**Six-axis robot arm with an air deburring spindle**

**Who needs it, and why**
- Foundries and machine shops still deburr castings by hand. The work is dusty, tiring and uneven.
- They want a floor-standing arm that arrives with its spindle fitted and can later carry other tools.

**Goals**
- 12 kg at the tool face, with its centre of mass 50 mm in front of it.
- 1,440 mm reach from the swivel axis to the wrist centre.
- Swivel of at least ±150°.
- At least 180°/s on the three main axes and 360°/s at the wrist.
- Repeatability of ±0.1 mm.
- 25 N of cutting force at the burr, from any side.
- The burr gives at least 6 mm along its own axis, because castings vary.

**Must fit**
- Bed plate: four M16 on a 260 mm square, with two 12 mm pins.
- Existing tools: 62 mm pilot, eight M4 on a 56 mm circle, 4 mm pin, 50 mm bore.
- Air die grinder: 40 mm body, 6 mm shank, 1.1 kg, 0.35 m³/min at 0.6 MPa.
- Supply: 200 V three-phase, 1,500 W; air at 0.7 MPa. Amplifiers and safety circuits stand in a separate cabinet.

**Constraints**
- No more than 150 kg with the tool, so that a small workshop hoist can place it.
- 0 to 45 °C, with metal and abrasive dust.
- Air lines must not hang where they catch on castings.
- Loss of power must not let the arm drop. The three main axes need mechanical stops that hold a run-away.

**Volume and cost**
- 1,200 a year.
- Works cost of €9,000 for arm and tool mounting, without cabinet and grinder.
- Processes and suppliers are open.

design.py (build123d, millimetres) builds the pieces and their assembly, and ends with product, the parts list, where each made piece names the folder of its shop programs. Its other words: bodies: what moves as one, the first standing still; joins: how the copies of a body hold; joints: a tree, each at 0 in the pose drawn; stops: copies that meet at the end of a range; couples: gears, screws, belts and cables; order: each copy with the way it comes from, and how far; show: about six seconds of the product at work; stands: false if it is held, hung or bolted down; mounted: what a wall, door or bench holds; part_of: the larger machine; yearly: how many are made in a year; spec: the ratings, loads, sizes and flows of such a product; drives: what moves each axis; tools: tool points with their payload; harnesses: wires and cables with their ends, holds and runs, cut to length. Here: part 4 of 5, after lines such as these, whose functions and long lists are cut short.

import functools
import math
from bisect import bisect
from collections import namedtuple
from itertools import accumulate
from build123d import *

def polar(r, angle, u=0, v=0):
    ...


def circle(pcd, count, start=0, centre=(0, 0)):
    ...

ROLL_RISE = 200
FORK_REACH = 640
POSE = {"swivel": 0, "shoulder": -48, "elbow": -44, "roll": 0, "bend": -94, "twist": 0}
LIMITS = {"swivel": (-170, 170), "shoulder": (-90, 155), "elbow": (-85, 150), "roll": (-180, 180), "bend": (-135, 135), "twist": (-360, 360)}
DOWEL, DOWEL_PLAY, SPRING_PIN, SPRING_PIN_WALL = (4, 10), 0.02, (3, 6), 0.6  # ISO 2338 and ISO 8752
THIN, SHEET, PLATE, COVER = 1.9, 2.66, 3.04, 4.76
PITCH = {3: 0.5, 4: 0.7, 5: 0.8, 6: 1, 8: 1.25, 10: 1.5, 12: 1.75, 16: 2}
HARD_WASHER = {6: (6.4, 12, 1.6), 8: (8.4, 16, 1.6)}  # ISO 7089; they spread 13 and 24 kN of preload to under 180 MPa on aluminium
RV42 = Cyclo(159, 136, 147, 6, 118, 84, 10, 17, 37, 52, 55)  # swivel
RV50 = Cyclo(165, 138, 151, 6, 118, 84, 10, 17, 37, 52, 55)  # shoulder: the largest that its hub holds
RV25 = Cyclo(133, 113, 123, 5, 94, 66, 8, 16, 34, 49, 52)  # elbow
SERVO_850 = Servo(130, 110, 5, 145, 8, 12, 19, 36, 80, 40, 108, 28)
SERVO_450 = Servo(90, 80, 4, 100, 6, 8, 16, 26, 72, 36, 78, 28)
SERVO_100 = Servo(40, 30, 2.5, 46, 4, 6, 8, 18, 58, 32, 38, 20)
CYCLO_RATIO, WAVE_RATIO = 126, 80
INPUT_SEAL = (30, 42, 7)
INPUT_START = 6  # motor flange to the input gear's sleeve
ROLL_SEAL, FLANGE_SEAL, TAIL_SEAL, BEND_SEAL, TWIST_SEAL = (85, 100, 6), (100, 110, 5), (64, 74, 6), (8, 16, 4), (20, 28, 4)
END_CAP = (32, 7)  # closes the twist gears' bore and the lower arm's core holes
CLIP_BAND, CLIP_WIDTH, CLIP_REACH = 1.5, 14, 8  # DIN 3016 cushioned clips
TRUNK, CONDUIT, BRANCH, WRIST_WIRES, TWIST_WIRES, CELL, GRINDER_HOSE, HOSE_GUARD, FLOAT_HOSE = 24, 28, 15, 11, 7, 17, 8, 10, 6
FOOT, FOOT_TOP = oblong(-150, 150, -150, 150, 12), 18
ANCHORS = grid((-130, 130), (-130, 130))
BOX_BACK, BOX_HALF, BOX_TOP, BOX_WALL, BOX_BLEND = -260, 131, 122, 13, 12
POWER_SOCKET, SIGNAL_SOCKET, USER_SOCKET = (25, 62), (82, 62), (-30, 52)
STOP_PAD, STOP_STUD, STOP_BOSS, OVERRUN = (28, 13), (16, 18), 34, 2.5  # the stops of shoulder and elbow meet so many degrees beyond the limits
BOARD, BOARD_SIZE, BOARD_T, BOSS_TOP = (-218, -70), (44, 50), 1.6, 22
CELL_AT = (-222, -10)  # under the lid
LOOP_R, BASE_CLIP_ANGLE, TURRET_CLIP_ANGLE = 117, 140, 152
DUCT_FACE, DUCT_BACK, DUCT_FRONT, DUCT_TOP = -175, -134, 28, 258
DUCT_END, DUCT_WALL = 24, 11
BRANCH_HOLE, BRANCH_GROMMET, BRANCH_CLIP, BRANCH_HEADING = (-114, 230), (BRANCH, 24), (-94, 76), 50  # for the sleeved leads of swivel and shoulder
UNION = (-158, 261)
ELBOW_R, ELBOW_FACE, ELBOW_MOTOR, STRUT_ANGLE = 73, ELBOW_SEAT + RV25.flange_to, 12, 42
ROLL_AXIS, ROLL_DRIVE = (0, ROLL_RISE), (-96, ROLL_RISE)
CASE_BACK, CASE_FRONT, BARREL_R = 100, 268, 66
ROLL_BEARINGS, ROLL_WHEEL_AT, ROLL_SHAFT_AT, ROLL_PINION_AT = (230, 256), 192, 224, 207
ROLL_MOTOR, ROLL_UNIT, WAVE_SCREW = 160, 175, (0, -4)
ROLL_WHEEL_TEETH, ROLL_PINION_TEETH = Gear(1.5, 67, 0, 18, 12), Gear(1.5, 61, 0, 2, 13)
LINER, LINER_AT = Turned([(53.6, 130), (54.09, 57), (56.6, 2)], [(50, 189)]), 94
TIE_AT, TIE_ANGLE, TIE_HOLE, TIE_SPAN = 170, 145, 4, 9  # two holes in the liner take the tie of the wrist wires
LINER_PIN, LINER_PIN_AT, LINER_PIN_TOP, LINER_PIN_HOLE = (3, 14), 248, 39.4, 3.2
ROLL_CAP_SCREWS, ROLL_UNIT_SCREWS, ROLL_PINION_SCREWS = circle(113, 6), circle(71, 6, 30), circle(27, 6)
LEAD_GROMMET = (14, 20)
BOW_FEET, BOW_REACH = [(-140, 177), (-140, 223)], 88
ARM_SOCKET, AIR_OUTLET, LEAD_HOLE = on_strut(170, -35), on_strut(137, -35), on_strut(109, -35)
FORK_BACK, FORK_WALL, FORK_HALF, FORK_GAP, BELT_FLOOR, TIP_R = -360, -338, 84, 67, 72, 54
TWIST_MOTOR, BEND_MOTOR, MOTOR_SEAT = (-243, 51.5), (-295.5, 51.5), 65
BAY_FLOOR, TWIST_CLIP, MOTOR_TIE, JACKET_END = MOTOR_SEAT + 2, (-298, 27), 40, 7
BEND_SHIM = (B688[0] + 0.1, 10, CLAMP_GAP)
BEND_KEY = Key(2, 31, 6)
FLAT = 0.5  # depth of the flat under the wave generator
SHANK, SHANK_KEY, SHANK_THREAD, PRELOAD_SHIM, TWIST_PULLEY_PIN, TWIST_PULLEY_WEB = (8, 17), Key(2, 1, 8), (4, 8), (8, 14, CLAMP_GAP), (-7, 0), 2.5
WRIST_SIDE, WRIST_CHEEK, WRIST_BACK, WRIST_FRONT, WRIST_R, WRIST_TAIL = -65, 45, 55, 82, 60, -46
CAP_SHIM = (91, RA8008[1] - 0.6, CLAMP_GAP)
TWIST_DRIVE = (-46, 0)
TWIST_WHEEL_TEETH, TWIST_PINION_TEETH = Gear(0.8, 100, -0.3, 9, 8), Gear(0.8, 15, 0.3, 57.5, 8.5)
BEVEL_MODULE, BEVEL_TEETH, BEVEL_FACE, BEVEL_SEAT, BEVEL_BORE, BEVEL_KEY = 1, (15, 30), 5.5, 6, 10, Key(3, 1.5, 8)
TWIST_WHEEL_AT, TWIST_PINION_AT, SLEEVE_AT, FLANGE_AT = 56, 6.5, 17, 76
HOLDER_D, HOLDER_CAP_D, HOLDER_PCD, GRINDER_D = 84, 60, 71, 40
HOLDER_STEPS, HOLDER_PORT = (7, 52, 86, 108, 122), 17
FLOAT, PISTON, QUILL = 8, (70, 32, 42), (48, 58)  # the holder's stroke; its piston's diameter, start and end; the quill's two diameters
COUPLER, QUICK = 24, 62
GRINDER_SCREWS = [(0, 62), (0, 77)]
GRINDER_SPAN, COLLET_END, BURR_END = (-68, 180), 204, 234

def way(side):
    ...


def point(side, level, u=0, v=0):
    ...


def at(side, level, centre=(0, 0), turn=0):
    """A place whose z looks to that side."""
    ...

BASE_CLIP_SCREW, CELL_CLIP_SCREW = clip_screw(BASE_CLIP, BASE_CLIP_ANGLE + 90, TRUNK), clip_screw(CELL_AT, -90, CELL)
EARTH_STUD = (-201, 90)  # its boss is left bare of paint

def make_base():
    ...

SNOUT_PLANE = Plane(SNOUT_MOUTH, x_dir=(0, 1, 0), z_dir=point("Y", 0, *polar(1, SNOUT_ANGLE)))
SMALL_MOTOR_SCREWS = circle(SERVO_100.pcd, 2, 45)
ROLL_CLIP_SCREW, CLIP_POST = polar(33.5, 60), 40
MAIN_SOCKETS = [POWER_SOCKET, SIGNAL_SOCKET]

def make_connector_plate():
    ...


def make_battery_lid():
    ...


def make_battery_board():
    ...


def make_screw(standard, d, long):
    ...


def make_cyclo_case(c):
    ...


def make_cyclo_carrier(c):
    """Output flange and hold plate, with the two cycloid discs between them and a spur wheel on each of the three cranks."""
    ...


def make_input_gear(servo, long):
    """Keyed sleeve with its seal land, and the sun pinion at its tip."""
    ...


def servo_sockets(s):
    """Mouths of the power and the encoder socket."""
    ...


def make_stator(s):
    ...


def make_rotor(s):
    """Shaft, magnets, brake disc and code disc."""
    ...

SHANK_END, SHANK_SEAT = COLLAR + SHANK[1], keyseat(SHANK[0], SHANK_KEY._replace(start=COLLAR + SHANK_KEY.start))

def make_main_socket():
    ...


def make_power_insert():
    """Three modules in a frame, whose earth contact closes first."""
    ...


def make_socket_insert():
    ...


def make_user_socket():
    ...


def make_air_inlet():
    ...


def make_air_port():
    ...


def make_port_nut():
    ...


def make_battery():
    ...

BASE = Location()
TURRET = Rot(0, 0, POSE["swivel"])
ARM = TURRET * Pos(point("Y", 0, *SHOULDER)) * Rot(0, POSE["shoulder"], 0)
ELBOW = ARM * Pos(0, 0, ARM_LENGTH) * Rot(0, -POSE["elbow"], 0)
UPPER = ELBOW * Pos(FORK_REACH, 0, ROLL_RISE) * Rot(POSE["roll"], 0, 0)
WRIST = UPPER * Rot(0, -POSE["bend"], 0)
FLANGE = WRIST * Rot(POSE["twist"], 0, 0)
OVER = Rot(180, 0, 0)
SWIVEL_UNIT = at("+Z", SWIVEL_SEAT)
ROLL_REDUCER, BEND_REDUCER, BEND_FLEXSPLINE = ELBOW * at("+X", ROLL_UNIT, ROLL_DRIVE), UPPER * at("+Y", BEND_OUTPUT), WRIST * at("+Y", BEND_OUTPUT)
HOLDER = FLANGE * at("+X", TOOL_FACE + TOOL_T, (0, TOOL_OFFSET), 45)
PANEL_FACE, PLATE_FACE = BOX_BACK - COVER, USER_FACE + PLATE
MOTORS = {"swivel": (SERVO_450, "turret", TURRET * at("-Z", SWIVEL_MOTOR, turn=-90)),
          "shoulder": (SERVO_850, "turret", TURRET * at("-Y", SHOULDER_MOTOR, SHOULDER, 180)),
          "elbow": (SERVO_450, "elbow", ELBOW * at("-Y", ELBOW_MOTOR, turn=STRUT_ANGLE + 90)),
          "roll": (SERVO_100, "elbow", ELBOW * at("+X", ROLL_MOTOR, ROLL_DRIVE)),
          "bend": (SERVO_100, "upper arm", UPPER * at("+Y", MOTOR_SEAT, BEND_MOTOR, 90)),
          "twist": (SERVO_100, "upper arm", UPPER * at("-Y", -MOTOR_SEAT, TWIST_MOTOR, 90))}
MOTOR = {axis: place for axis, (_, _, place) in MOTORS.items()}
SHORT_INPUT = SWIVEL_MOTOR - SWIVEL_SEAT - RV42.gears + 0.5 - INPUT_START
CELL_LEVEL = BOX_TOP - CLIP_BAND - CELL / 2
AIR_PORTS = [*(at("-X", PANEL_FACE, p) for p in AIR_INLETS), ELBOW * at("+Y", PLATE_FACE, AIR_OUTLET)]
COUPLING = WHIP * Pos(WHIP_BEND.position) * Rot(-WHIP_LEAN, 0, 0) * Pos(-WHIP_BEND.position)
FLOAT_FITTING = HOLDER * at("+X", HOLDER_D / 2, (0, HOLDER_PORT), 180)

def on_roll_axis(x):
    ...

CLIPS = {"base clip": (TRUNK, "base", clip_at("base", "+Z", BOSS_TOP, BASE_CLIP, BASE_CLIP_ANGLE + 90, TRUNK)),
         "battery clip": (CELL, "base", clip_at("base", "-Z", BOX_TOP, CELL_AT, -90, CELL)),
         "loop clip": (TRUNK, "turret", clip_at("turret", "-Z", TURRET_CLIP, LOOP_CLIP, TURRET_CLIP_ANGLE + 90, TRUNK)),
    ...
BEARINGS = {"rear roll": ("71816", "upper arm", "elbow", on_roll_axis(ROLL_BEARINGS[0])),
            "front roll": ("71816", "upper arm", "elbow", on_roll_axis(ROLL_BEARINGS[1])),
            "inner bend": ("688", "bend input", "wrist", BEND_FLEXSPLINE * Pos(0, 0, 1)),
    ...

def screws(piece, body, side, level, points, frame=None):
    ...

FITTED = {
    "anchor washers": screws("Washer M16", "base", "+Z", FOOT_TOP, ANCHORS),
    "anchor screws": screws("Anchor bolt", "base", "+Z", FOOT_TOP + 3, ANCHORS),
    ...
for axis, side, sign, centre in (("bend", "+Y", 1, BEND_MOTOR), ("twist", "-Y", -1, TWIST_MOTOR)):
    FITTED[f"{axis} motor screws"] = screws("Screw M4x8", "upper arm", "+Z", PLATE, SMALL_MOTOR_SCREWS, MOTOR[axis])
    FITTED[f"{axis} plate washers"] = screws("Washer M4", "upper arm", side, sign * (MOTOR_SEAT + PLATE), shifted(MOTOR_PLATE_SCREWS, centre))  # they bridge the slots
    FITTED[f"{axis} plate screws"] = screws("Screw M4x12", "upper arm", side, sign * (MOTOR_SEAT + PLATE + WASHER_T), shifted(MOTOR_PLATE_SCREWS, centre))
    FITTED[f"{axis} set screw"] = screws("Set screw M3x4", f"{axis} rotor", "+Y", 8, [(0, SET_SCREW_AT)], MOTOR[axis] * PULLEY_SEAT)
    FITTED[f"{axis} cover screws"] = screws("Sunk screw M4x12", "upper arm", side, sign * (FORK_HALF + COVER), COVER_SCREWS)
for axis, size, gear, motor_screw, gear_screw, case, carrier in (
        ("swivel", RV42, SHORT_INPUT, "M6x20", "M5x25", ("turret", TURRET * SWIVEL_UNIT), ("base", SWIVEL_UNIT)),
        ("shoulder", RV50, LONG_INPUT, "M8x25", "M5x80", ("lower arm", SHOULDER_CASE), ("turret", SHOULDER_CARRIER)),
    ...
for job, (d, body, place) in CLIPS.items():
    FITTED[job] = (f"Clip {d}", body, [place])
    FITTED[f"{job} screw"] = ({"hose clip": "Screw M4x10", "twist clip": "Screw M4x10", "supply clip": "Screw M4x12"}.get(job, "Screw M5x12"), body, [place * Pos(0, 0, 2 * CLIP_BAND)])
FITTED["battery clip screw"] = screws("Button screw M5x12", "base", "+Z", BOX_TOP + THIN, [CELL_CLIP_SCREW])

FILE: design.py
FITTED["battery clip nut"] = screws("Nut M5", "base", "-Z", BOX_TOP - 2 * CLIP_BAND, [CELL_CLIP_SCREW])
for job, (size, inner, outer, place) in BEARINGS.items():
    FITTED[f"{job} inner"] = (f"Inner ring {size}", inner, [place])
    FITTED[f"{job} outer"] = (f"Outer ring {size}", outer, [place])

SCREW_KINDS = {"Screw": "ISO4762", "Painted screw": "ISO4762", "Button screw": "ISO7380", "Bright screw": "ISO7380", "Sunk screw": "ISO10642", "Set screw": "ISO4026"}


def every(piece, shape=None):
    """All copies of a standard part; a screw's shape follows from its name."""
    if shape is None:
        kind, _, size = piece.rpartition(" M")
        shape = make_screw(SCREW_KINDS[kind], *map(int, size.split("x")))
    return [place * shape for name, _, places in FITTED.values() if name == piece for place in places]


def fitted(job):
    """The names of the copies that do this job."""
    piece, _, places = FITTED[job]
    before = sum(len(FITTED[other][2]) for other in list(FITTED)[:list(FITTED).index(job)] if FITTED[other][0] == piece)
    return [f"{piece}-{before + k + 1}" for k in range(len(places))]

# ================================================================ pieces
BLUE, BLACK = "#2456cf paint", "#2b2b2b paint"


def spot(frame, *p):
    return [round(c, 3) for c in (frame * Pos(*(p or (0, 0, 0)))).position]


def toward(frame, side):
    v = way(side) if isinstance(side, str) else Vector(side)
    return [round(c, 6) for c in (frame * Pos(v)).position - frame.position]


def made(material, finish, *names):
    return {n: {"folder": n.lower().replace(" ", "_"), "material": material, "finish": finish} for n in names}


def bought(name, finish, material, grams=None, threads=None, **more):
    return {"bought": name, "finish": finish, "material": material, **({"grams": grams} if grams else {}), **({"threads": threads} if threads else {}), **more}


def threaded(d, start, end, points=((0, 0),), male=False, side="Z"):
    return [{"male": male, "d": d, "pitch": PITCH[d], "from": list(point(side, start, *p)), "to": list(point(side, end, *p))} for p in points]


HOLDER_NAME, GRINDER_NAME = "air float tool holder for 40 mm bodies, 8 mm stroke", "air die grinder, vane motor 37500 rpm 0.6 MPa, with lead hose, quick coupling and a pointed burr in its 6 mm collet"
PIECES = {
    **made("ductile iron", BLUE, "Base", "Turret"),
    **made("aluminium A356", BLUE, "Lower arm", "Elbow housing", "Upper arm", "Wrist body"),
    **made("steel DC01", BLUE, "Connector plate", "Battery lid", "Duct cover", "Duct lid", "Harness guard", "Arm cap", "Elbow cover", "User plate"),
    **made("steel DC01", "zinc steel", "Motor plate", "Lead guard"),
    **made("aluminium 5052-H32", BLUE, "Right cover", "Left cover"),
    **made("aluminium 5052-H32", BLACK, "Motor hood"),
    **made("aluminium 6061-T6", BLUE, "Roll cap", "Wrist cap"),
    **made("aluminium 6061-T6", "aluminium", "Bulkhead", "Roll eccentric", "Motor adapter", "Bend housing", "Motor pulley", "Bend pulley", "Twist pulley"),
    **made("aluminium 6061-T6", "#1e1e1e anodised", "Tool plate", "Holder plate"),
    **made("steel C45", "steel", "Inner spacer", "Outer spacer", "Twist spacer", "Gear sleeve", "Bend shaft", "Twist shaft", "Trunnion", "Trunnion spacer"),
    **made("alloy steel 42CrMo4", "steel", "Roll shaft", "Roll wheel", "Roll pinion", "Twist wheel", "Twist pinion"),
    **made("alloy steel 42CrMo4", "blackened steel", "Tool flange"),
    **made("acetal (POM)", "black plastic", "Liner"),
    **made("FR4", "green", "Battery board"),
    "Battery": bought("lithium battery ER17500 3.6 V with leads", "grey plastic", "steel", 22),
    "Main socket": bought("heavy-duty connector bulkhead housing 10 B", "grey paint", "aluminium", 95),
    "Power insert": bought("heavy-duty modular insert 400 V, 4 x 40 A, 8 x 16 A, 12 x 10 A and a leading earth contact", "light grey plastic", "PC", 90),
    "Socket insert": bought("heavy-duty crimp insert 42 pins 250 V 10 A", "light grey plastic", "PC", 55),
    "User socket": bought("round receptacle size 20, 17 pins, with cap", "zinc steel", "aluminium", 45),
    "Air inlet": bought("bulkhead air fitting M16x1, Rc 3/8 to push-in, with a reducer for the thin hose", "nickel", "brass", 45,
                        [{**threaded(16, 16, 4)[0], "d": 16.662, "pitch": 1.337}, {**threaded(16, 0, -12, male=True)[0], "pitch": 1}]),
    "Air port": bought("bulkhead push-in union M16x1 for 8 mm hose", "nickel", "brass", 30, [{**threaded(16, 0, -12, male=True)[0], "pitch": 1}]),
    "Port nut": bought("lock nut M16x1", "nickel", "brass", 5, [{**threaded(16, 0, 5)[0], "pitch": 1}]),
    "Hose union": bought("screw-in push-in union M10, 4 to 6 mm hose", "nickel", "brass", 14, threaded(10, 0, -12, male=True)),
    "Hose coupler": bought(GRINDER_NAME, "nickel", "brass", 25, threaded(10, 0, -8, male=True)),
    "Whip hose": bought(GRINDER_NAME, "black rubber", "rubber NBR"),
    "Quick coupling": bought(GRINDER_NAME, "nickel", "brass", 55),
    "Elbow fitting": bought("push-in elbow M5 for 6 mm hose", "nickel", "brass", 12, threaded(5, 0, -5, male=True)),
    "Tie bow": bought("bow handle 46 mm centres M4", BLACK, "steel", 60, threaded(4, 0, 9, [(0, v - ROLL_RISE) for _, v in BOW_FEET])),
    "Lead grommet": bought("grommet {} x {}".format(*LEAD_GROMMET), "black rubber", "rubber NBR"),
    "Branch grommet": bought("split sleeve grommet {} x {}".format(*BRANCH_GROMMET), "black rubber", "rubber NBR"),
    "Conduit bush": bought("conduit grommet 28 x 38", "black rubber", "rubber NBR"),
    "Bend belt": bought("toothed belt 60 S3M 666", "black rubber", "rubber CR", 8),
    "Twist belt": bought("toothed belt 60 S3M 642", "black rubber", "rubber CR", 8),
    "Bevel pinion": bought(f"case-hardened bevel pinion m1 z15 with keyed and tapped {SHANK[0]} mm shank, lapped to its gear", "steel", "steel", None, threaded(SHANK_THREAD[0], SHANK_END, SHANK_END - SHANK_THREAD[1])),
    "Preload shim": bought("shim pack {} x {} x {}, made up from 0.2 to 0.6 in steps of 0.005".format(*PRELOAD_SHIM), "steel", "steel"),
    "Cap shim": bought("shim pack {} x {} x {}, made up from 0.4 to 0.8 in steps of 0.02".format(*CAP_SHIM), "steel", "steel"),
    "Bend shim": bought("shim pack {} x {} x {}, made up from 0.2 to 1.1 in steps of 0.05".format(*BEND_SHIM), "steel", "steel"),
    "Bevel wheel": bought("case-hardened bevel gear m1 z30, 10 mm bore with keyway", "steel", "steel"),
    "Sealing cap": bought("end cap seal {} x {}".format(*END_CAP), "#2456cf rubber", "rubber NBR"),
    "Dowel": {"bought": "ISO2338 {}x{}".format(*DOWEL)},
    **{name: bought("slotted spring pin, heavy, {} x {}".format(*size), "blackened steel", "steel") for name, size in (("Spring pin", SPRING_PIN), ("Liner pin", LINER_PIN))},
    "Anchor bolt": bought("socket head anchor bolt M16 12.9, the part above the cell's bed plate", "blackened steel", "steel", None, threaded(16, 0, -FOOT_TOP - 3, male=True), hosted=True),
    "Washer M16": {"bought": "ISO7089 M16", "finish": "blackened steel"},
    "Washer M4": {"bought": "ISO7089 M4"},
    **{f"Hard washer M{d}": bought("hardened washer 300 HV, {} x {} x {}".format(*HARD_WASHER[d]), finish, "steel") for d, finish in ((6, BLUE), (8, "blackened steel"))},
    "Wide washer M4": bought("large washer 4.3 x 12 x 1", "zinc steel", "steel"),
    "Nut M5": {"bought": "ISO4032 M5"},
    "Clip post": bought(f"hexagon spacer M5 x {CLIP_POST}, male and female", "zinc steel", "steel", None, threaded(5, 0, -8, male=True) + threaded(5, CLIP_POST, CLIP_POST - 12)),
    **{f"Key {k.width}x{k.length}": bought(f"parallel key, round ends, {k.width} x {k.width} x {k.length}", "steel", "steel") for k in (BEND_KEY, SHANK_KEY, BEVEL_KEY)},
    "Stop pad": bought("stop pin M16 12.9, its 24 mm head coated with urethane to 28 x 13", "#2456cf plastic", "steel", None, threaded(STOP_STUD[0], 0, -STOP_STUD[1], male=True)),
    "Grease plug": bought("screw plug M8 with seal", "zinc steel", "steel", None, threaded(8, 0, -7, male=True)),
    "Holder cap": bought(HOLDER_NAME, BLACK, "aluminium", 280, threaded(5, 0, HOLDER_STEPS[0], circle(HOLDER_PCD, 4))),
    "Holder cylinder": bought(HOLDER_NAME, "#e8730c paint", "aluminium", 300, threaded(5, HOLDER_D / 2, HOLDER_D / 2 - 8, [(0, HOLDER_PORT)], side="X")),
    "Holder nose": bought(HOLDER_NAME, BLACK, "aluminium", 430),
    "Holder quill": bought(HOLDER_NAME, BLACK, "aluminium", 440, threaded(6, QUILL[1] / 2 - 0.5, GRINDER_D / 2, GRINDER_SCREWS, side="X")),
    "Grinder body": bought(GRINDER_NAME, "aluminium", "steel", 880, threaded(10, GRINDER_SPAN[0], GRINDER_SPAN[0] + 10)),
    "Grinder spindle": bought(GRINDER_NAME, "blackened steel", "steel", 220),
    "Burr": bought(GRINDER_NAME, "steel", "steel"),
    **{name: bought("shaft seal {} x {} x {}".format(*size), "black rubber", "rubber NBR")
       for name, size in (("Input seal", INPUT_SEAL), ("Roll seal", ROLL_SEAL), ("Flange seal", FLANGE_SEAL), ("Tail seal", TAIL_SEAL), ("Bend seal", BEND_SEAL), ("Twist seal", TWIST_SEAL))},
}
BEARING_NAMES = {"71816": "angular contact ball bearing 71816 AC, flush-ground for pairs, 80 x 100 x 10", "71803": "angular contact ball bearing 71803 AC, 17 x 26 x 5",
                 "6810": "ball bearing 6810 2RS C3, 50 x 65 x 7", "RA8008": "crossed roller bearing RA8008, 80 x 96 x 8"}
for piece, _, _ in FITTED.values():
    kind, _, size = piece.rpartition(" ")
    if kind in SCREW_KINDS:
        painted = kind in ("Painted screw", "Button screw") or piece == "Sunk screw M4x12"
        PIECES[piece] = {"bought": f"{SCREW_KINDS[kind]} {size}", "finish": BLUE if painted else "zinc steel" if kind == "Bright screw" else "blackened steel"}
    elif kind == "O-ring":
        PIECES[piece] = bought(f"ORING {size}x2", "black rubber", "rubber NBR")
    elif kind == "Clip" and size.isdigit():
        PIECES[piece] = bought(f"cushioned cable clip DIN 3016, {size} mm", "zinc steel", "steel")
    elif kind in ("Inner ring", "Outer ring"):
        PIECES[piece] = bought(BEARING_NAMES.get(size, f"BEARING {size}"), "steel", "bearing steel 100Cr6")

# rating, and grams of stator, rotor, brake and encoder
SERVO_DATA = {SERVO_850: ("850 W 5.39 N m 9.8 A, wound for 5000 rpm,", 4100, 1400, 1500, 400), SERVO_450: ("450 W 2.86 N m 5.2 A, wound for 5000 rpm,", 2400, 750, 1000, 300), SERVO_100: ("100 W 0.318 N m, to 7000 rpm,", 340, 110, 200, 50)}
for axis, (servo, _, _) in MOTORS.items():
    rating, *grams = SERVO_DATA[servo]
    seal = "shaft seal, " if axis == "roll" else ""  # its shaft stands in the reducer's grease
    name, title, small = f"AC servo motor 200 V {rating} with {seal}24 V brake and absolute encoder, {axis}", axis.title(), servo is SERVO_100
    PIECES[f"{title} stator"] = bought(name, BLACK, "steel", grams[0], threaded(4, 0, -servo.flange, SMALL_MOTOR_SCREWS) if small else None)
    PIECES[f"{title} rotor"] = bought(name, "steel", "steel", grams[1], None if small else threaded(5, servo.shaft_h, servo.shaft_h - 14))
    PIECES[f"{title} brake"] = bought(name, BLACK, "steel", grams[2])
    PIECES[f"{title} encoder"] = bought(name, BLACK, "aluminium", grams[3])
for axis, size, model, grams in (("swivel", RV42, "RV-42N", (2400, 3900)), ("shoulder", RV50, "500 N m, 1250 peak, tapped case,", (2800, 4100)), ("elbow", RV25, "RV-25N", (1550, 2250))):
    name, title = f"two-stage cycloidal reducer {model} {CYCLO_RATIO}:1 with main bearings and input gear, {axis}", axis.title()
    PIECES[f"{title} pin ring"] = bought(name, BLUE if axis == "elbow" else "blackened steel", "steel", grams[0], threaded(size.screw, size.flange_to, size.flange_from, circle(size.pcd, 16)) if axis == "shoulder" else None)
    PIECES[f"{title} carrier"] = bought(name, "steel", "steel", grams[1], threaded(size.hub_screw, 0, 19, circle(size.hub_pcd, 9)))
    PIECES[f"{title} input gear"] = bought(name, "steel", "steel")
for title, model, grams in (("Roll", "size 17", (420, 200, 60)), ("Bend", "made to order, flat size 20 in an 80 mm case,", (290, 140, 80))):
    name = f"strain wave reducer {model} {WAVE_RATIO}:1 with crossed roller bearing"
    PIECES[f"{title} circular spline"] = bought(name, "steel", "steel", grams[0])
    PIECES[f"{title} flexspline"] = bought(name, "steel", "steel", grams[1], threaded(5, 34, 22.5, ROLL_PINION_SCREWS) if title == "Roll" else None)
    PIECES[f"{title} wave generator"] = bought(name, "steel", "steel", grams[2], threaded(3, 7.8, 4 - FLAT, [WAVE_SCREW], side="X") if title == "Roll" else None)


# ================================================================ bodies, joints and drives
def copies(*names):
    """Names of copies from jobs (small letters), pieces (their first copy) and copies."""
    return [c for n in names for c in (fitted(n) if n in FITTED else [n] if n[0] == "@" or n[-2:-1] == "-" else [f"{n}-1"])]


BODIES = {
    "base": copies("Base"),
    "turret": copies("Turret", "Swivel pin ring", "Shoulder carrier", "Duct cover", "Duct lid", "Hose union", "Branch grommet"),
    "lower arm": copies("Lower arm", "Shoulder pin ring", "Elbow carrier", "Harness guard", "Arm cap", "Sealing cap-2", "Sealing cap-3"),
    "elbow": copies("Elbow housing", "Elbow pin ring", "Elbow cover", "Motor hood", "Tie bow", "User plate", "User socket-2", "Air port", "Port nut-3", "Lead grommet", "Conduit bush",
                    "Bulkhead", "Roll eccentric", "Roll cap", "Outer spacer", "Motor adapter", "Roll circular spline"),
    "upper arm": copies("Upper arm", "Roll wheel", "Roll shaft", "Inner spacer", "Liner", "Right cover", "Left cover", "Motor plate-1", "Motor plate-2", "Lead guard", "Bend belt", "Twist belt", "Bend housing", "Bend circular spline", "Bend seal"),
    "wrist": copies("Wrist body", "Bend flexspline", "Trunnion", "Trunnion spacer", "Twist seal", "Gear sleeve", "Sealing cap", "Tail seal", "Wrist cap", "Flange seal"),
    "flange": copies("Tool flange", "Twist wheel", "Twist spacer", "Tool plate", "Holder plate", "Holder cap", "Holder cylinder", "Holder nose", "Elbow fitting"),
    "quill": copies("Holder quill", "Grinder body", "Hose coupler", "Whip hose", "Quick coupling"),
    "spindle": copies("Grinder spindle", "Burr"),
    **{f"{axis} rotor": copies(f"{axis.title()} rotor", f"{axis.title()} input gear") for axis in ("swivel", "shoulder", "elbow")},
    "roll pinion": copies("Roll pinion", "Roll flexspline"),
    "roll rotor": copies("Roll rotor", "Roll wave generator"),
    "bend input": copies("Bend shaft", "Bend wave generator", "Bend pulley"),
    "bend rotor": copies("Bend rotor", "Motor pulley-1"),
    "twist pinion": copies("Twist pinion", "Bevel wheel"),
    "twist input": copies("Twist shaft", "Bevel pinion", "Twist pulley"),
    "twist rotor": copies("Twist rotor", "Motor pulley-2"),
}
for axis, (_, body, _) in MOTORS.items():
    BODIES[body] += copies(*(f"{axis.title()} {part}" for part in ("stator", "brake", "encoder")))
for job, (_, body, _) in FITTED.items():
    BODIES[body] += fitted(job)


def hinge(name, on, moves, frame, side):
    limits = {"range": [end - POSE[name] for end in LIMITS[name]]} if name in LIMITS else {}
    return {"name": name, "type": "hinge", "on": on, "moves": moves, "at": spot(frame), "axis": toward(frame, side), **limits}


JOINTS = [
    hinge("swivel", "base", "turret", SWIVEL_UNIT, "+Z"),
    hinge("shoulder", "turret", "lower arm", ARM, "+Y"),
    hinge("elbow", "lower arm", "elbow", ELBOW, "-Y"),
    hinge("roll", "elbow", "upper arm", on_roll_axis(CASE_FRONT), "+Z"),
    # With the tool turned aside the wrist bends about 125 degrees each way before the plates meet the arm; as drawn, the grinder's tail dips into the fork from 40 up.
    {**hinge("bend", "upper arm", "wrist", WRIST, "-Y"), "after": {"twist": 105}},
    # The offset tool goes all round only with the wrist straight; bent as drawn, it meets the upper arm at 150 degrees.
    {**hinge("twist", "wrist", "flange", FLANGE * at("+X", FLANGE_AT), "+Z"), "after": {"bend": -POSE["bend"]}},
    {**hinge("float", "flange", "quill", HOLDER, "-Z"), "type": "slide", "range": [0, FLOAT], "holds_by": "load"},
    hinge("spindle", "quill", "spindle", HOLDER, "+Z"),
    hinge("roll pinion", "elbow", "roll pinion", ROLL_REDUCER, "+Z"),
    hinge("bend input", "upper arm", "bend input", BEND_REDUCER, "+Z"),
    hinge("twist pinion", "wrist", "twist pinion", WRIST * at("+X", SLEEVE_AT, TWIST_DRIVE), "+Z"),
    hinge("twist input", "wrist", "twist input", WRIST * at("-Y", WRIST_SIDE), "+Z"),
    *(hinge(f"{axis} rotor", body, f"{axis} rotor", place, "+Z") for axis, (_, body, place) in MOTORS.items()),
]


def couple(follows, drive, follower, driver, **how):
    return {"follows": follows, "drive": drive, "between": copies(follower, driver), **how}


COUPLES = [
    couple("swivel rotor", "swivel", "Swivel input gear", "Swivel carrier", ratio=CYCLO_RATIO, unit=True),
    couple("shoulder rotor", "shoulder", "Shoulder input gear", "Shoulder pin ring", ratio=CYCLO_RATIO - 1, unit=True),
    couple("elbow rotor", "elbow", "Elbow input gear", "Elbow carrier", ratio=-CYCLO_RATIO, unit=True),
    couple("roll pinion", "roll", "Roll pinion", "Roll wheel", ratio=-ROLL_WHEEL_TEETH.teeth / ROLL_PINION_TEETH.teeth),
    couple("roll rotor", "roll pinion", "Roll wave generator", "Roll flexspline", ratio=-WAVE_RATIO, unit=True),
    couple("bend input", "bend", "Bend wave generator", "Bend flexspline", ratio=WAVE_RATIO, unit=True),
    couple("bend rotor", "bend input", "Motor pulley-1", "Bend pulley", belt="Bend belt-1"),
    couple("twist pinion", "twist", "Twist pinion", "Twist wheel", ratio=-TWIST_WHEEL_TEETH.teeth / TWIST_PINION_TEETH.teeth),
    couple("twist input", "twist pinion", "Bevel pinion", "Bevel wheel", ratio=-BEVEL_TEETH[1] / BEVEL_TEETH[0]),
    couple("twist rotor", "twist input", "Motor pulley-2", "Twist pulley", belt="Twist belt-1"),  # this rotor also turns 3.75 times the bend
]
# Rated and peak: the lesser of the motor's torque x ratio x 0.8 and the gearing's own rating. The reducer sets the shoulder's, the bevel teeth the twist's peak.
RATINGS = {"swivel": (288, 860, 220), "shoulder": (500, 1250, 200), "elbow": (245, 612, 220), "roll": (22, 61, 410), "bend": (24, 51, 410), "twist": (12.7, 22, 610)}
DRIVES = [{"joint": axis, "by": copies(f"{axis.title()} stator", f"{axis.title()} rotor"), "rated": rated, "peak": peak, "speed": speed, "brake": True, **({"with": "bend"} if axis == "twist" else {})}
          for axis, (rated, peak, speed) in RATINGS.items()]
DRIVES.append({"joint": "spindle", "by": copies("Grinder body", "Grinder spindle"), "rated": 0.1, "peak": 0.2, "speed": 37500 * 6})

# Screws in turning parts get thread locker; the headless grease plugs and the roll motor's screws get thread sealant.
# Liquid gasket closes bulkhead, eccentric, both faces of the motor adapter, roll cap, roll wheel, wrist cap, trunnion and bend housing. Shims under bevel wheel and trunnion set the bevel mesh. Neither is drawn
JOINS = [[*copies(a, b), how] for a, b, how in (
    ("Battery", "battery clip", "clamp"), ("Power insert", "Main socket-1", "press"), ("Socket insert", "Main socket-2", "press"),
    ("swivel seal", "Turret", "press"), ("shoulder seal", "Turret", "press"), ("elbow seal", "Elbow housing", "press"),
    ("cap seal", "Roll cap", "press"), ("bulkhead seal", "Bulkhead", "press"), ("Tail seal", "Wrist body", "press"), ("Flange seal", "Wrist cap", "press"), ("Sealing cap", "Wrist body", "press"),
    ("Sealing cap-2", "Lower arm", "press"), ("Sealing cap-3", "Lower arm", "press"), ("Branch grommet", "Turret", "press"),
    ("Lead grommet", "User plate", "press"), ("Conduit bush", "Elbow housing", "press"), ("Liner", "Roll shaft", "press"),
    ("rear roll inner", "Roll shaft", "press"), ("front roll inner", "Roll shaft", "press"), ("inner bend inner", "Bend shaft", "press"), ("outer bend inner", "Bend shaft", "press"),
    ("rear roll outer", "Elbow housing", "press"), ("front roll outer", "Elbow housing", "press"), ("Bend seal", "Bend housing", "press"), ("Twist seal", "Trunnion", "press"), ("Bend wave generator", "Bend shaft", "press"),
    ("prong inner", "Trunnion", "press"), ("prong outer", "Upper arm", "press"), ("outer twist inner", "Twist shaft", "press"), ("inner twist inner", "Twist shaft", "press"),
    ("rear pinion inner", "Twist pinion", "press"), ("front pinion inner", "Twist pinion", "press"), ("output inner", "Tool flange", "press"), ("output outer", "Wrist body", "press"),
    ("tool dowel", "Tool flange", "press"), ("roll dowel", "Roll shaft", "press"), ("liner pin", "Roll shaft", "press"), ("pulley pin", "Twist shaft", "press"), ("pulley pin", "Twist pulley", "press"))]


# ================================================================ order of assembly
def first(*names):
    return {"put": copies(*names)}


def put(frame, side, travel, *names):
    return {"put": copies(*names), "from": toward(frame, side), "travel": travel}


def fit(*jobs):
    """Standard parts go in along their own axes."""
    return [put(FITTED[job][2][0], "+Z", 22 + (int(FITTED[job][0].rpartition("x")[2]) if "crew" in FITTED[job][0] else 0), job) for job in jobs]


def bearing(frame, side, travel, job):
    return put(frame, side, travel, f"{job} inner", f"{job} outer")


def group(name, frame, side, travel, *steps):
    """Built on the bench, then put in as one."""
    return [{"group": name, "steps": list(steps)}, put(frame, side, travel, f"@{name}")]


def motor(axis):
    return [f"{axis.title()} {part}" for part in ("stator", "rotor", "brake", "encoder")]


def cycloidal_reducer(axis, frame, side):
    return group(f"{axis} reducer", frame, side, 70, first(f"{axis.title()} pin ring", f"{axis.title()} carrier"), *fit(f"{axis} case ring", f"{axis} carrier ring"))


def main_motor(axis):
    return [put(MOTOR[axis], "-Z", 22, f"{axis} seal"),
            *group(f"{axis} motor", MOTOR[axis], "-Z", 120, first(*motor(axis)), *fit(f"{axis} motor ring"), put(MOTOR[axis], "+Z", 40, f"{axis.title()} input gear"), *fit(f"{axis} gear screw")),
            *fit(f"{axis} motor screws")]


def wrist_motor(axis, n):
    return [*group(f"{axis} motor", MOTOR[axis], "+Z", 140, first(*motor(axis)), put(MOTOR[axis], "+Z", 25, f"Motor plate-{n}"), *fit(f"{axis} motor screws"), put(MOTOR[axis], "+Z", 15, f"Motor pulley-{n}"), *fit(f"{axis} set screw")),
            *fit(f"{axis} plate washers", f"{axis} plate screws")]


def clipped(*jobs):
    return fit(*(name for job in jobs for name in (job, f"{job} screw")))


ORDER = [
    first("Base"), put(BASE, "+Z", 60, "Battery board"), *fit("board screws", "earth stud"), *fit("swivel pad", "swivel inlet", "earth screw"),
    *group("connector plate", BASE, "-X", 40, first("Connector plate"), put(BASE, "-X", 30, "Main socket-1", "Main socket-2", "User socket-1", "Air inlet-1", "Air inlet-2"), *fit("socket screws", "base user screws"),
           put(BASE, "+X", 25, "Port nut-1", "Port nut-2"), put(BASE, "-X", 50, "Power insert", "Socket insert")),
    # The arm harness comes in with the plate. Its loop is clipped in the open drum, and under the turret while that hangs on the hoist.
    *fit("panel screws"), *clipped("base clip"),
    *group("turret", BASE, "+Z", 100, first("Turret"), *clipped("loop clip"), *cycloidal_reducer("swivel", TURRET, "-Z"), *fit("swivel case screws")),
    *fit("swivel carrier screws", "swivel plugs", "eye plugs"),
    *({"put": [copy], "path": [[0, 0, 30], [0, math.copysign(90, v), 0]]} for copy, (_, v) in zip(copies("anchor washers", "anchor screws"), 2 * ANCHORS)),
    *main_motor("swivel"), put(TURRET, "+Y", 20, "Branch grommet"), *clipped("duct clip", "branch clip"), put(TURRET, "+X", 25, "Hose union"), *fit("shoulder pad"),
    *cycloidal_reducer("shoulder", TURRET, "-Y"), *fit("shoulder carrier screws"), *group("lower arm", ARM, "-Y", 70, first("Lower arm"), put(ARM, "+Y", 15, "Sealing cap-2", "Sealing cap-3")),
    *fit("shoulder case washers", "shoulder case screws", "dome plug", "gauge plug", "shoulder inlet", "elbow pads"), *main_motor("shoulder"), *clipped("lower clip", "upper clip", "hose clip"),
    *group("elbow", ELBOW, "+Y", 40, first("Elbow housing"), *cycloidal_reducer("elbow", ELBOW, "-Y"), *fit("elbow case screws", "gear plugs", "elbow inlet", "elbow vent"),
           bearing(ELBOW, "+X", 50, "rear roll"), put(ELBOW, "+X", 40, "Outer spacer", "Inner spacer"), bearing(ELBOW, "+X", 25, "front roll"), put(ELBOW, "+X", 20, "Roll cap"), *fit("roll cap screws"), put(ELBOW, "+X", 20, "cap seal"),
           *group("roll shaft", ELBOW, "+X", 200, first("Roll shaft"), *fit("roll dowel"), put(ELBOW, "+X", 200, "Liner"), *fit("liner pin")), put(ELBOW, "-X", 140, "Roll wheel"), *fit("roll wheel screws")),
    *fit("elbow carrier washers", "elbow carrier screws"), put(ARM, "-Y", 25, "Arm cap"), *fit("arm cap screws"), *main_motor("elbow"),
    *group("upper arm", UPPER, "+X", 30, first("Upper arm"),
           *group("wrist", UPPER, "+X", 130, first("Wrist body"), put(WRIST, "+X", 35, "Tail seal"),
                  *group("gear unit", WRIST, "-X", 130, first("Twist pinion"), bearing(WRIST, "-X", 55, "front pinion"), put(WRIST, "-X", 55, "Gear sleeve"), bearing(WRIST, "-X", 20, "rear pinion"),
                         *fit("bevel key"), put(WRIST, "-X", 15, "Bevel wheel"), *fit("bevel washer", "bevel screw")),
                  *fit("sleeve screws", "wrist inlet", "wrist vent"), put(WRIST, "-X", 15, "Sealing cap"),
                  *group("output", WRIST, "+X", 40, first("Wrist cap"), put(WRIST, "+X", 15, "Flange seal"), put(WRIST, "-X", 15, "cap shim"), put(WRIST, "+X", 30, "Tool flange"), bearing(WRIST, "-X", 20, "output"), put(WRIST, "-X", 10, "Twist spacer"), put(WRIST, "-X", 15, "Twist wheel"), *fit("twist wheel screws")),
                  *fit("wrist cap screws")),
           put(UPPER, "+Y", 50, "Bend circular spline", "Bend flexspline"), *fit("bend output screws"),
           *group("bend input", UPPER, "+Y", 50, first("Bend shaft"), put(UPPER, "+Y", 35, "Bend wave generator"), bearing(UPPER, "-Y", 15, "inner bend"), put(UPPER, "+Y", 25, "bend shim"), bearing(UPPER, "+Y", 25, "outer bend")),
           put(UPPER, "+Y", 30, "Bend housing"), *fit("bend case screws", "bend plugs"), put(UPPER, "+Y", 20, "Bend seal"),
           {"put": copies("bend key"), "path": [toward(UPPER, (6, 0, 0)), toward(UPPER, (0, 20, 0))]}, put(UPPER, "+Y", 20, "Bend pulley"), *fit("bend pulley screw"),
           *group("trunnion", UPPER, "-Y", 40, first("Trunnion"), bearing(UPPER, "+Y", 25, "prong"), put(UPPER, "+Y", 20, "Trunnion spacer"),
                  bearing(UPPER, "-Y", 20, "outer twist"), put(UPPER, "-Y", 15, "Twist seal"), put(UPPER, "-Y", 25, "Twist shaft"), bearing(UPPER, "+Y", 15, "inner twist"),
                  *group("bevel pinion", UPPER, "+Y", 25, first("Bevel pinion"), *fit("preload shim", "shank key")), put(UPPER, "-Y", 15, "Twist pulley"), *fit("pulley pin", "twist pulley screw")),
           *fit("trunnion screws"), *wrist_motor("bend", 1), *wrist_motor("twist", 2)),
    *fit("fork screws"),
    *group("roll drive", ELBOW, "-X", 140, first("Bulkhead"), *fit("bulkhead seal"), put(ELBOW, "-X", 20, "Roll eccentric"), *fit("eccentric washers", "eccentric screws"),
           put(ELBOW, "-X", 30, "Roll circular spline", "Roll flexspline"), put(ELBOW, "+X", 15, "Roll pinion"), *fit("roll pinion screws"),
           *group("roll motor", ELBOW, "-X", 30, first(*motor("roll")), put(ELBOW, "+X", 25, "Motor adapter"), *fit("roll motor screws"), put(ELBOW, "+X", 20, "Roll wave generator"), put(ROLL_REDUCER, "+X", 40, "wave screw"), *fit("key hole plug")),
           *fit("roll reducer screws")),
    *fit("bulkhead screws", "rim screws", "clip post"), *clipped("roll clip"), put(ELBOW * Location(SNOUT_PLANE), "-Z", 25, "Conduit bush"),
    *group("user plate", ELBOW, "+Y", 30, first("User plate"), put(ELBOW, "+Y", 25, "User socket-2", "Air port", "Lead grommet"), *fit("arm user screws"), put(ELBOW, "-Y", 25, "Port nut-3")),
    *fit("user plate screws"),
    *group("battery lid", BASE, "+Z", 35, first("Battery lid"), *clipped("battery clip"), *fit("battery clip nut"), put(BASE, "+Y", 60, "Battery")),
    *fit("battery lid screws"), put(TURRET, "+Z", 15, "Duct lid"), *fit("duct lid screws"), put(TURRET, "-Y", 20, "Duct cover"), *fit("duct cover screws"),
    put(ARM, "-Y", 80, "Harness guard"), *fit("front guard screws", "rear guard screws"),
    *group("elbow cover", ELBOW, "-X", 90, first("Elbow cover"), put(ELBOW, "-X", 20, "Motor hood"), *fit("hood screws"), put(ELBOW, "-X", 20, "Tie bow"), *fit("bow screws")), *fit("elbow cover screws"), *clipped("supply clip"),
    *clipped("twist clip"), put(UPPER, "+Y", 20, "Lead guard"), *fit("lead guard screws"),
    *({"put": [belt], "in_place": "wound"} for belt in copies("Bend belt", "Twist belt")),  # endless: slipped on with the motor slid in, then tensioned
    put(UPPER, "+Y", 20, "Left cover"), *fit("bend cover screws"), put(UPPER, "-Y", 20, "Right cover"), *fit("twist cover screws"),
    *fit("tool dowel"),
    *group("tool", FLANGE, "+X", 20, first("Tool plate"), put(FLANGE, "-X", 20, "Holder plate"), *fit("lap screws"), put(FLANGE, "+X", 60, "Holder cap", "Holder cylinder", "Holder nose", "Holder quill"), *fit("holder screws"),
           put(FLANGE, "-X", 290, "Grinder body", "Grinder spindle", "Burr", "Hose coupler", "Whip hose", "Quick coupling"), put(HOLDER, "+X", 35, "grinder screws"), put(FLOAT_FITTING, "+Z", 15, "Elbow fitting")),
    *fit("tool screws"),
]


# ================================================================ wiring
# Amplifiers, contactors and safety boards stand in the controller's own cabinet, and reach the arm by the two main sockets.
#   200 V three-phase, one amplifier a motor, by the power socket: shoulder 9.8 A (23 peak) on 40 A contacts, swivel and elbow 5.2 A (15.5) on 16 A, wrist motors 0.9 A (2.8) on 10 A
#     The main motors are wound for 0.55 N m an ampere, and induce 154 V at 4,620 rpm
#   24 V brakes, one relay output each: 0.4 A on the main axes, 0.3 A at the wrist; signal socket. They close by spring when it drops
#   5 V and serial data, 0.15 A an encoder, in screened twisted pairs; signal socket
#     Each screen's drain wire (FG) has a pin of its own: 7 at the encoder's frame, 7 or 14 at the elbow, and 37 to 42 at the signal socket, which the cabinet earths
#   3.6 V encoder back-up, 0.1 mA each, from the cell through the battery board
#   Emergency stop, gate and enabling switch open the cabinet's two contactors, which cut the 200 V and the brakes' 24 V
#   17 user wires, 1 A each, and air line A end at the elbow; air line B, for the holder's float, at the turret
#   The cell's regulators and venting valve feed both lines; A takes 0.66 MPa, and loses 0.06 at the grinder's 0.35 m3 a minute
def end(on, by, frame, where, out, **more):
    return {"on": copies(on)[0], "by": by, "at": spot(frame, *where), "out": toward(frame, out), **more}


def in_clip(job):
    d, _, place = CLIPS[job]
    return {"by": fitted(job)[0], "at": spot(place, d / 2 + CLIP_REACH, 0, d / 2 + CLIP_BAND), "along": toward(place, "+Y")}


def hold(frame, where, along, **how):
    return {**how, "at": spot(frame, *where), "along": toward(frame, along)}


def led(frame, *points):
    return [spot(frame, *p) for p in points]


def round_liner(x, r, angle):
    return point("X", x, *polar(r, angle, *ROLL_AXIS))

def by_motor_cap(axis, beyond=0, **how):
    """A wrist motor's leads are tied to its end cap, which takes the pull off the plugs."""
    centre, sign, angle = {"bend": (BEND_MOTOR, -1, 170), "twist": (TWIST_MOTOR, 1, 195)}[axis]
    return hold(UPPER, point("Y", sign * (MOTOR_TIE + beyond), *polar(SERVO_100.encoder_d / 2 + 4, angle, *centre)), "+Y", **how)


def covered(cover, *via, **how):
    return {"via": list(via), "cover": cover, **how}


WRIST_PLUGS = {"wrist power": ("Micro-Fit 2x6", (127, -147, 194)), "wrist signal": ("Micro-Fit 2x7", (145, -147, 194))}  # the upper arm's harness parts here, behind the elbow cover
ENDS = {
    "power": end("Main socket-1", "heavy-duty 25", BASE, (PANEL_FACE + 12, *POWER_SOCKET), "+X", drawn="Power insert-1"),  # 25 is the frame's earth contact
    "signal": end("Main socket-2", "heavy-duty 42", BASE, (PANEL_FACE + 12, *SIGNAL_SOCKET), "+X", drawn="Socket insert-1"),
    **{name: end("Elbow housing", by, ELBOW, p, "-Z", row=toward(ELBOW, "+Y"), mates=f"Wrist.{name}") for name, (by, p) in WRIST_PLUGS.items()},
    "base user": end("Connector plate", "M23 17", BASE, (PANEL_FACE + 10, *USER_SOCKET), "+X", drawn="User socket-1"),
    "arm user": end("User plate", "M23 17", ELBOW, point("Y", PLATE_FACE - 10, *ARM_SOCKET), "-Y", drawn="User socket-2", fitted_in_place=True),
    **{name: end(copy, "fitting", place, (0, 0, -16), "-Z") for name, copy, place in zip(("inlet A", "inlet B", "outlet A"), ("Air inlet-1", "Air inlet-2", "Air port"), AIR_PORTS)},
    "outlet B": end("Hose union", "fitting", TURRET, (DUCT_FRONT - 16, *UNION), "-X"),
    "earth": end("earth stud", "ring M5", BASE, (*EARTH_STUD, BOSS_TOP), "-Y", row=[0, 0, 1]),
    "backup": {"board": "Battery board-1", "ref": "J3"}}
WRIST_ENDS = {name: end("Elbow housing", by, ELBOW, p, "+Z", row=toward(ELBOW, "+Y"), mates=f"Arm.{name}") for name, (by, p) in WRIST_PLUGS.items()}
WIRES = [["PE", "power.25", "earth.1", "AWG14 green-yellow"], *([f"USER{n}", f"base user.{n}", f"arm user.{n}", "AWG26 flex grey", 0.5] for n in range(1, 18))]
LINES = [{"kind": "black PU hose 8x6", "d": GRINDER_HOSE, "from": "inlet A", "to": "outlet A"}, {"kind": "black PU hose 4x2.5", "d": 4, "from": "inlet B", "to": "outlet B"}]
WRIST_LEADS, WRIST_LINES = [], []
# phase wire, brake wire and phase current
MOTOR_WIRES = {SERVO_850: ("AWG14", "AWG22", 9.8), SERVO_450: ("AWG18", "AWG22", 5.2), SERVO_100: ("AWG24", "AWG24", 0.9)}
ENCODER_CABLE, FINE_CABLE = ("4x0.14", 4.4), ("4x0.08", 3.8)  # the fine one, from the elbow on, may flex on radius 28.5
POWER_ORDER = ["shoulder", "swivel", "elbow", "roll", "bend", "twist"]


def connect(wires, lines, n, servo, near, far, cable=ENCODER_CABLE, jacket=None):
    """All that motor n needs. near and far: the end and its first pin for phases, brake, back-up, encoder and screen."""
    phase, brake, amps = MOTOR_WIRES[servo]
    groups = [[(f"U{n}", phase, "red", amps), (f"V{n}", phase, "white", amps), (f"W{n}", phase, "black", amps), ("PE", phase, "green-yellow", 0)],
              [(f"BA{n}", brake, "orange", 0.4), (f"BB{n}", brake, "violet", 0.4)],
              [(f"BAT{n}", "AWG26", "red", 0.01), ("GND", "AWG26", "black", 0.01)]]
    for cores, (a, i), (b, j) in zip(groups, near, far):
        wires += [[net, f"{a}.{i + k}", f"{b}.{j + k}", f"{size} flex {colour}", load] for k, (net, size, colour, load) in enumerate(cores)]
    (a, i), (b, j), pairs = near[3], far[3], [("PG5V", "red", 0.15), ("PG0V", "black", 0.15), ("DATA+", "blue", 0.02), ("DATA-", "white", 0.02)]
    cores = [*([f"{net}{n}", str(i + k), str(j + k), colour, load] for k, (net, colour, load) in enumerate(pairs)), [f"FG{n}", str(near[4][1]), str(far[4][1]), "green", 0]]
    lines.append({"kind": f"{cable[0]} screened twisted-pair robot cable with drain wire", "d": cable[1], "from": a, "to": jacket or b, "cores": cores})
    if jacket:
        wires += [[net, f"{jacket}.{pin}", f"{b}.{pin}", f"AWG28 flex {colour}", load] for net, _, pin, colour, load in cores]


for n, (axis, (servo, body, place)) in enumerate(MOTORS.items()):
    (power, encoder), ends = servo_sockets(servo), WRIST_ENDS if body == "upper arm" else ENDS
    if servo is SERVO_100:
        ends[f"{axis} power"] = end(f"{axis.title()} encoder", "Micro-Fit 2x3", place, power, "-Z", row=toward(place, "+Y"), fitted_in_place=body == "upper arm", keyed="axis label")
        ends[f"{axis} encoder"] = end(f"{axis.title()} encoder", "JST GH 7", place, encoder, "-Z", row=toward(place, "+Y"), fitted_in_place=body == "upper arm", keyed="axis label")
    else:
        leaving = toward(place, "+Y" if axis == "shoulder" else "-Y")
        ends[f"{axis} power"] = end(f"{axis.title()} stator", "M17 6", place, power, "+X", exit=leaving, fitted_in_place=axis == "elbow")
        ends[f"{axis} encoder"] = end(f"{axis.title()} encoder", "M12 8", place, encoder, "+X", exit=leaving, fitted_in_place=axis == "elbow")
    at_base = [("power", 4 * POWER_ORDER.index(axis) + 1), ("signal", 2 * n + 25), ("backup", 2 * n + 1), ("signal", 4 * n + 1), ("signal", n + 37)]
    at_motor = [(f"{axis} power", 1), (f"{axis} power", 5), (f"{axis} encoder", 5), (f"{axis} encoder", 1), (f"{axis} encoder", 7)]
    if body == "upper arm":
        pin, core = (1, 1) if axis == "bend" else (7, 8)
        at_elbow = [("wrist power", pin), ("wrist power", pin + 4), ("wrist signal", core + 4), ("wrist signal", core), ("wrist signal", core + 6)]
        connect(WIRES, LINES, n + 1, servo, at_base, at_elbow)
        ends[f"{axis} jacket"] = by_motor_cap(axis, JACKET_END, by="strip", body=body)  # just past the tie; only the cores turn back into the plug
        connect(WRIST_LEADS, WRIST_LINES, n + 1, servo, at_elbow, at_motor, FINE_CABLE, f"{axis} jacket")
    else:
        connect(WIRES, LINES, n + 1, servo, at_base, at_motor)

HOLDS = {
    **{job: in_clip(job) for job in CLIPS if CLIPS[job][0] in (TRUNK, CONDUIT, BRANCH)},
    "base fork": hold(BASE, (-140, 26, 46), (1, 0.4, -0.2)),
    "grommet": hold(TURRET, point("Y", DUCT_END - DUCT_WALL / 2, *BRANCH_HOLE), "+Y", by="Branch grommet-1"),
    "duct fork": hold(TURRET, (-104, -105, 229), (0.5, -1, 0.1)),
    "bush": hold(ELBOW * Location(SNOUT_PLANE), (0, 0, 5), "+Z", by="Conduit bush-1"),
    "case fork": hold(ELBOW, (136, -137, 144), (0.3, 0.3, 1)),
    "strut fork": hold(ELBOW, (146, -20, 126), (0, 0.15, -1))}
# The wrist wires lie round the liner like a clock spring. Its three turns open and close with the roll, between radius 33 and 48, and no bend travels along them or reverses
COIL_AT, COIL_R, COIL_START, TIE_SLANT, TIE_R = 108, 39, 90, 0.3, (LINER.outside[0][0] + WRIST_WIRES) / 2
COIL_WRAP = 3 * 360 + COIL_START - TIE_ANGLE
ROLL_COIL = [round_liner(COIL_AT + (TIE_AT - COIL_AT) * angle / COIL_WRAP, TIE_R + (COIL_R - TIE_R) * (1 - math.cos(math.radians(min(COIL_WRAP - angle, 180)))) / 2, COIL_START - angle)
             for angle in range(0, COIL_WRAP - 20, 30)]
WRIST_HOLDS = {
    "plug fork": hold(ELBOW, (118, -114, 238), (-0.3, 1, 0.35)),
    "roll clip": in_clip("roll clip"),
    "liner tie": hold(ELBOW, round_liner(TIE_AT, TIE_R, TIE_ANGLE), point("X", -TIE_SLANT, *polar(1, TIE_ANGLE + 90)), tie="Liner-1"),
    "bend tie": by_motor_cap("bend", tie="Bend encoder-1"),
    "twist clip": in_clip("twist clip"),
    "twist tie": by_motor_cap("twist", tie="Twist encoder-1")}
OUTER_SLEEVE = f"sleeve {CONDUIT - 1}"
RUNS = [
    *(covered("braid", name, long, "base fork") for name, long in (("power", 120), ("signal", 135), ("base user", 135))),
    ["inlet A", 140, "base fork"], ["inlet B", 160, "base fork"], ["earth", 105, [-200, 40, 30], "base fork"], ["backup", 150, [-212, -42, 66], [-186, 2, 56], "base fork"],
    covered("braid", "base fork", 75, "base clip"),
    covered("braid", "base clip", 690, *([*polar(LOOP_R, angle), z] for angle, z in ((105, 32), (70, 32), (36, 35), (11, 56), (0, 107), (11, 159), (36, 180), (75, 183), (115, 183))), "loop clip"),
    covered("braid", "loop clip", 175, *led(TURRET, (-120, 8, 186), (-121, -42, 210)), "duct fork"),
    covered("braid", "duct fork", 125, *led(TURRET, (-62, -146, 227)), "duct clip"),
    ["duct fork", 150, *led(TURRET, (-66, -160, 240), (-22, -160, 254)), "outlet B"],
    covered("sleeve", "loop clip", 210, *led(TURRET, (-103, 18, 181), (-103, -12, 186), (-105, -28, 209), (-111, -12, 231)), "grommet", 66, "branch clip"),
    covered("sleeve", "branch clip", 145, *led(TURRET, (-80, 102, 226), (-82, 112, 250)), "swivel power"),
    covered("sleeve", "branch clip", 245, *led(TURRET, (-78, 116, 232), (-96, 112, 290), (-72, 84, 330)), "swivel encoder"),
    covered("sleeve", "branch clip", 370, *led(TURRET, (-38, 118, 222), (30, 120, 255), (52, 70, 330)), "shoulder power"),
    covered("sleeve", "branch clip", 365, *led(TURRET, (-44, 126, 222), (30, 138, 260), (62, 122, 340)), "shoulder encoder"),
    covered(OUTER_SLEEVE, "duct clip", 560, *led(TURRET, (58, -160, 250), (96, -164, 297), (110, -166, 360), (98, -166, 420), (58, -168, 478), (0, -170, 534)), "lower clip"),
    covered(OUTER_SLEEVE, "lower clip", 63, "upper clip"),
    covered(OUTER_SLEEVE, "upper clip", 505, *led(ARM, (-70, -171, 385), (-94, -168, 480), (-84, -164, 574), (-38, -158, 634), (38, -148, 648), (95, -142, 622)), "bush"),
    ["bush", 39, "case fork"], ["case fork", 48, "wrist power"], ["case fork", 47, "wrist signal"],
    covered("sleeve", "case fork", 235, *led(ELBOW, (122, -130, 195), (114, -116, 222), (96, -105, 228), (45, -104, 228), (28, -103, 214)), "roll power"),
    covered("sleeve", "case fork", 265, *led(ELBOW, (136, -126, 195), (126, -108, 228), (96, -94, 233), (45, -94, 233), (27, -91, 217)), "roll encoder"),
    ["case fork", 150, *led(ELBOW, (140, -108, 166), (144, -55, 163)), "strut fork"],
    ["strut fork", 90, "arm user"], ["strut fork", 98, *led(ELBOW, (132, -22, 84)), "outlet A"],
    *(covered("sleeve", "strut fork", long, *led(ELBOW, (122, -22, 78), (105, 0, z), (104, 34, z), *path), name)
      for name, long, z, path in (("elbow power", 335, 49, [(88, 66, 72), (30, 66, 96)]), ("elbow encoder", 355, 43.5, [(84, 84, 54), (30, 122, 74)])))]
WRIST_RUNS = [
    ["wrist power", 54, "plug fork"], ["wrist signal", 64, "plug fork"], covered("braid", "plug fork", 36, "roll clip"),
    covered("braid", "roll clip", 768, *led(ELBOW, *ROLL_COIL), "liner tie"),
    *(covered("braid", "liner tie", long, *led(on_roll_axis(0), *((y, 32.6, x) for x in (ROLL_WHEEL_AT, CASE_FRONT, FORK_REACH + FORK_WALL - 8))), *led(UPPER, *turn), name)
      for name, long, y, turn in (("bend tie", 203, -4.5, [(-327, -13, 48)]), ("twist clip", 260, 4.5, [(-326, -10, 35), (-328, -42, 35), (-320, -65, 33)]))),
    *(covered("sleeve", f"{axis} tie", JACKET_END, f"{axis} jacket") for axis in ("bend", "twist")),
    *(covered("sleeve", "bend jacket", long, *led(UPPER, (-307, -68, z)), name) for name, long, z in (("bend power", 52, 58), ("bend encoder", 56, 49))),
    covered("sleeve", "twist clip", 139, *led(UPPER, (-278, -64, 35), (-270, -40, 42), (-269, 0, 44)), "twist tie"),
    *(covered("sleeve", "twist jacket", long, *led(UPPER, (-254, 64, z)), name) for name, long, z in (("twist power", 42, 43), ("twist encoder", 47, 53)))]
BOW_TIE = (CASE_BACK - SHEET - BOW_REACH, BOW_FEET[0][0] + 6.7, BOW_FEET[0][1] + 14)
HARNESSES = [
    {"name": "Arm", "after": "@connector plate", "ends": ENDS, "holds": HOLDS, "runs": RUNS, "wires": WIRES, "cables": LINES},
    {"name": "Wrist", "after": "@roll drive", "ends": WRIST_ENDS, "holds": WRIST_HOLDS, "runs": WRIST_RUNS, "wires": WRIST_LEADS, "cables": WRIST_LINES},
    {"name": "Battery lead", "after": "Battery board-1",
     "ends": {"cell": end("Battery", "lead", BASE, (CELL_AT[0], CELL_AT[1] - 25, CELL_LEVEL), "-Y"), "board": {"board": "Battery board-1", "ref": "J1"}},
     "runs": [["cell", 190, [-224, -75, 104], [-228, -102, 84], [-204, -100, 66], "board"]],
     "wires": [["CELL", "cell.1", "board.1", "AWG26 red", 0.01], ["GND", "cell.2", "board.2", "AWG26 black", 0.01]]},
    # Both tool hoses slide in the liner, in a spiral guard; a short bight behind the elbow gives what a full twist winds round the fork
    {"name": "Grinder hose",
     "ends": {"port": end("Air port", "fitting", AIR_PORTS[2], (0, 0, 16), "+Z"), "grinder": end("Grinder body", "fitting", COUPLING, (0, 0, QUICK), "+Z", drawn="Quick coupling-1")},
     "holds": {"clip": in_clip("supply clip")},
     "runs": [["port", 218, *led(ELBOW, (120, 95, 95), (100, 80, 170)), "clip"],
              covered("spiral", "clip", 1270, *led(ELBOW, (86, 67, 298), (54, 66, 338), (8, 54, 337), (-20, 38, 294), (-10, 22, 238), (48, 7, 202), (100, 4, 194), (290, 4, 188)),
                      *led(UPPER, (-230, 4, -8), (-140, 3, 40)), *led(BASE, (290, 0, 1211), (370, 0, 1260), (434, 0, 1258)), "grinder")],
     "cables": [{"kind": "black PU hose 8x6", "d": GRINDER_HOSE, "from": "port", "to": "grinder"}]},
    {"name": "Float hose", "after": "Elbow fitting-1",
     "ends": {"union": end("Hose union", "fitting", TURRET, (DUCT_FRONT + 11, *UNION), "+X"), "holder": end("Elbow fitting", "fitting", FLOAT_FITTING, (0, 18, 7), "+Y")},
     "holds": {"hose clip": in_clip("hose clip"), "bow tie": hold(ELBOW, BOW_TIE, (0, 0.2, 1), tie="Tie bow-1"), "tool tie": hold(COUPLING, (0, -9.6, QUICK - 5), "+Z", tie="Quick coupling-1")},
     # It follows the conduit round the shoulder and is tied to the bow, not to the conduit
     "runs": [["union", 590, *led(TURRET, (110, -140, 280), (150, -146, 350), (132, -148, 440), (70, -150, 490), (-10, -158, 520)), "hose clip",
               540, *led(ARM, (-108, -166, 480), (-92, -165, 580), (-40, -162, 650), (50, -160, 682)), "bow tie"],
              covered("spiral", "bow tie", 1270, *led(ELBOW, (8, -108, 262), (0, -58, 322), (-42, -14, 304), (-36, -4, 232), (38, -6, 200), (100, -6, 194), (290, -6, 186)),
                      *led(UPPER, (-230, -5, -8), (-140, -5, 40)), *led(BASE, (290, -8, 1211), (370, -8, 1260), (440, -6, 1262)), "tool tie"),
              ["tool tie", 216, "holder"]],
     "cables": [{"kind": "black PU hose 6x4", "d": FLOAT_HOSE, "from": "union", "to": "holder"}]}]


if __name__ == "__main__":
    assembly = Compound(children=[
        BASE * make_base(),  # Base-1
        at("+X", PANEL_FACE) * make_connector_plate(),  # Connector plate-1
        at("+Z", BOX_TOP) * make_battery_lid(),  # Battery lid-1
        at("+Z", BOSS_TOP, BOARD) * make_battery_board(),  # Battery board-1
        at("+Y", CELL_AT[1] - 25, (CELL_AT[0], CELL_LEVEL)) * make_battery(),  # Battery-1
        *[at("-X", PANEL_FACE, p) * make_main_socket() for p in MAIN_SOCKETS],  # Main socket
        at("-X", PANEL_FACE, POWER_SOCKET) * make_power_insert(),  # Power insert-1
        at("-X", PANEL_FACE, SIGNAL_SOCKET) * make_socket_insert(),  # Socket insert-1
        at("-X", PANEL_FACE, USER_SOCKET) * make_user_socket(),  # User socket-1
        ELBOW * at("+Y", PLATE_FACE, ARM_SOCKET, -STRUT_ANGLE) * make_user_socket(),  # User socket-2
        *[place * make_air_inlet() for place in AIR_PORTS[:2]],  # Air inlet
        AIR_PORTS[2] * make_air_port(),  # Air port-1
        *[place * Pos(0, 0, -wall) * OVER * make_port_nut() for place, wall in zip(AIR_PORTS, (COVER, COVER, PLATE))],  # Port nut
        SWIVEL_UNIT * make_cyclo_carrier(RV42),  # Swivel carrier-1
        TURRET * SWIVEL_UNIT * make_cyclo_case(RV42),  # Swivel pin ring-1
        MOTOR["swivel"] * Pos(0, 0, INPUT_START) * make_input_gear(SERVO_450, SHORT_INPUT),  # Swivel input gear-1
        MOTOR["swivel"] * make_stator(SERVO_450),  # Swivel stator-1
        MOTOR["swivel"] * make_rotor(SERVO_450),  # Swivel rotor-1
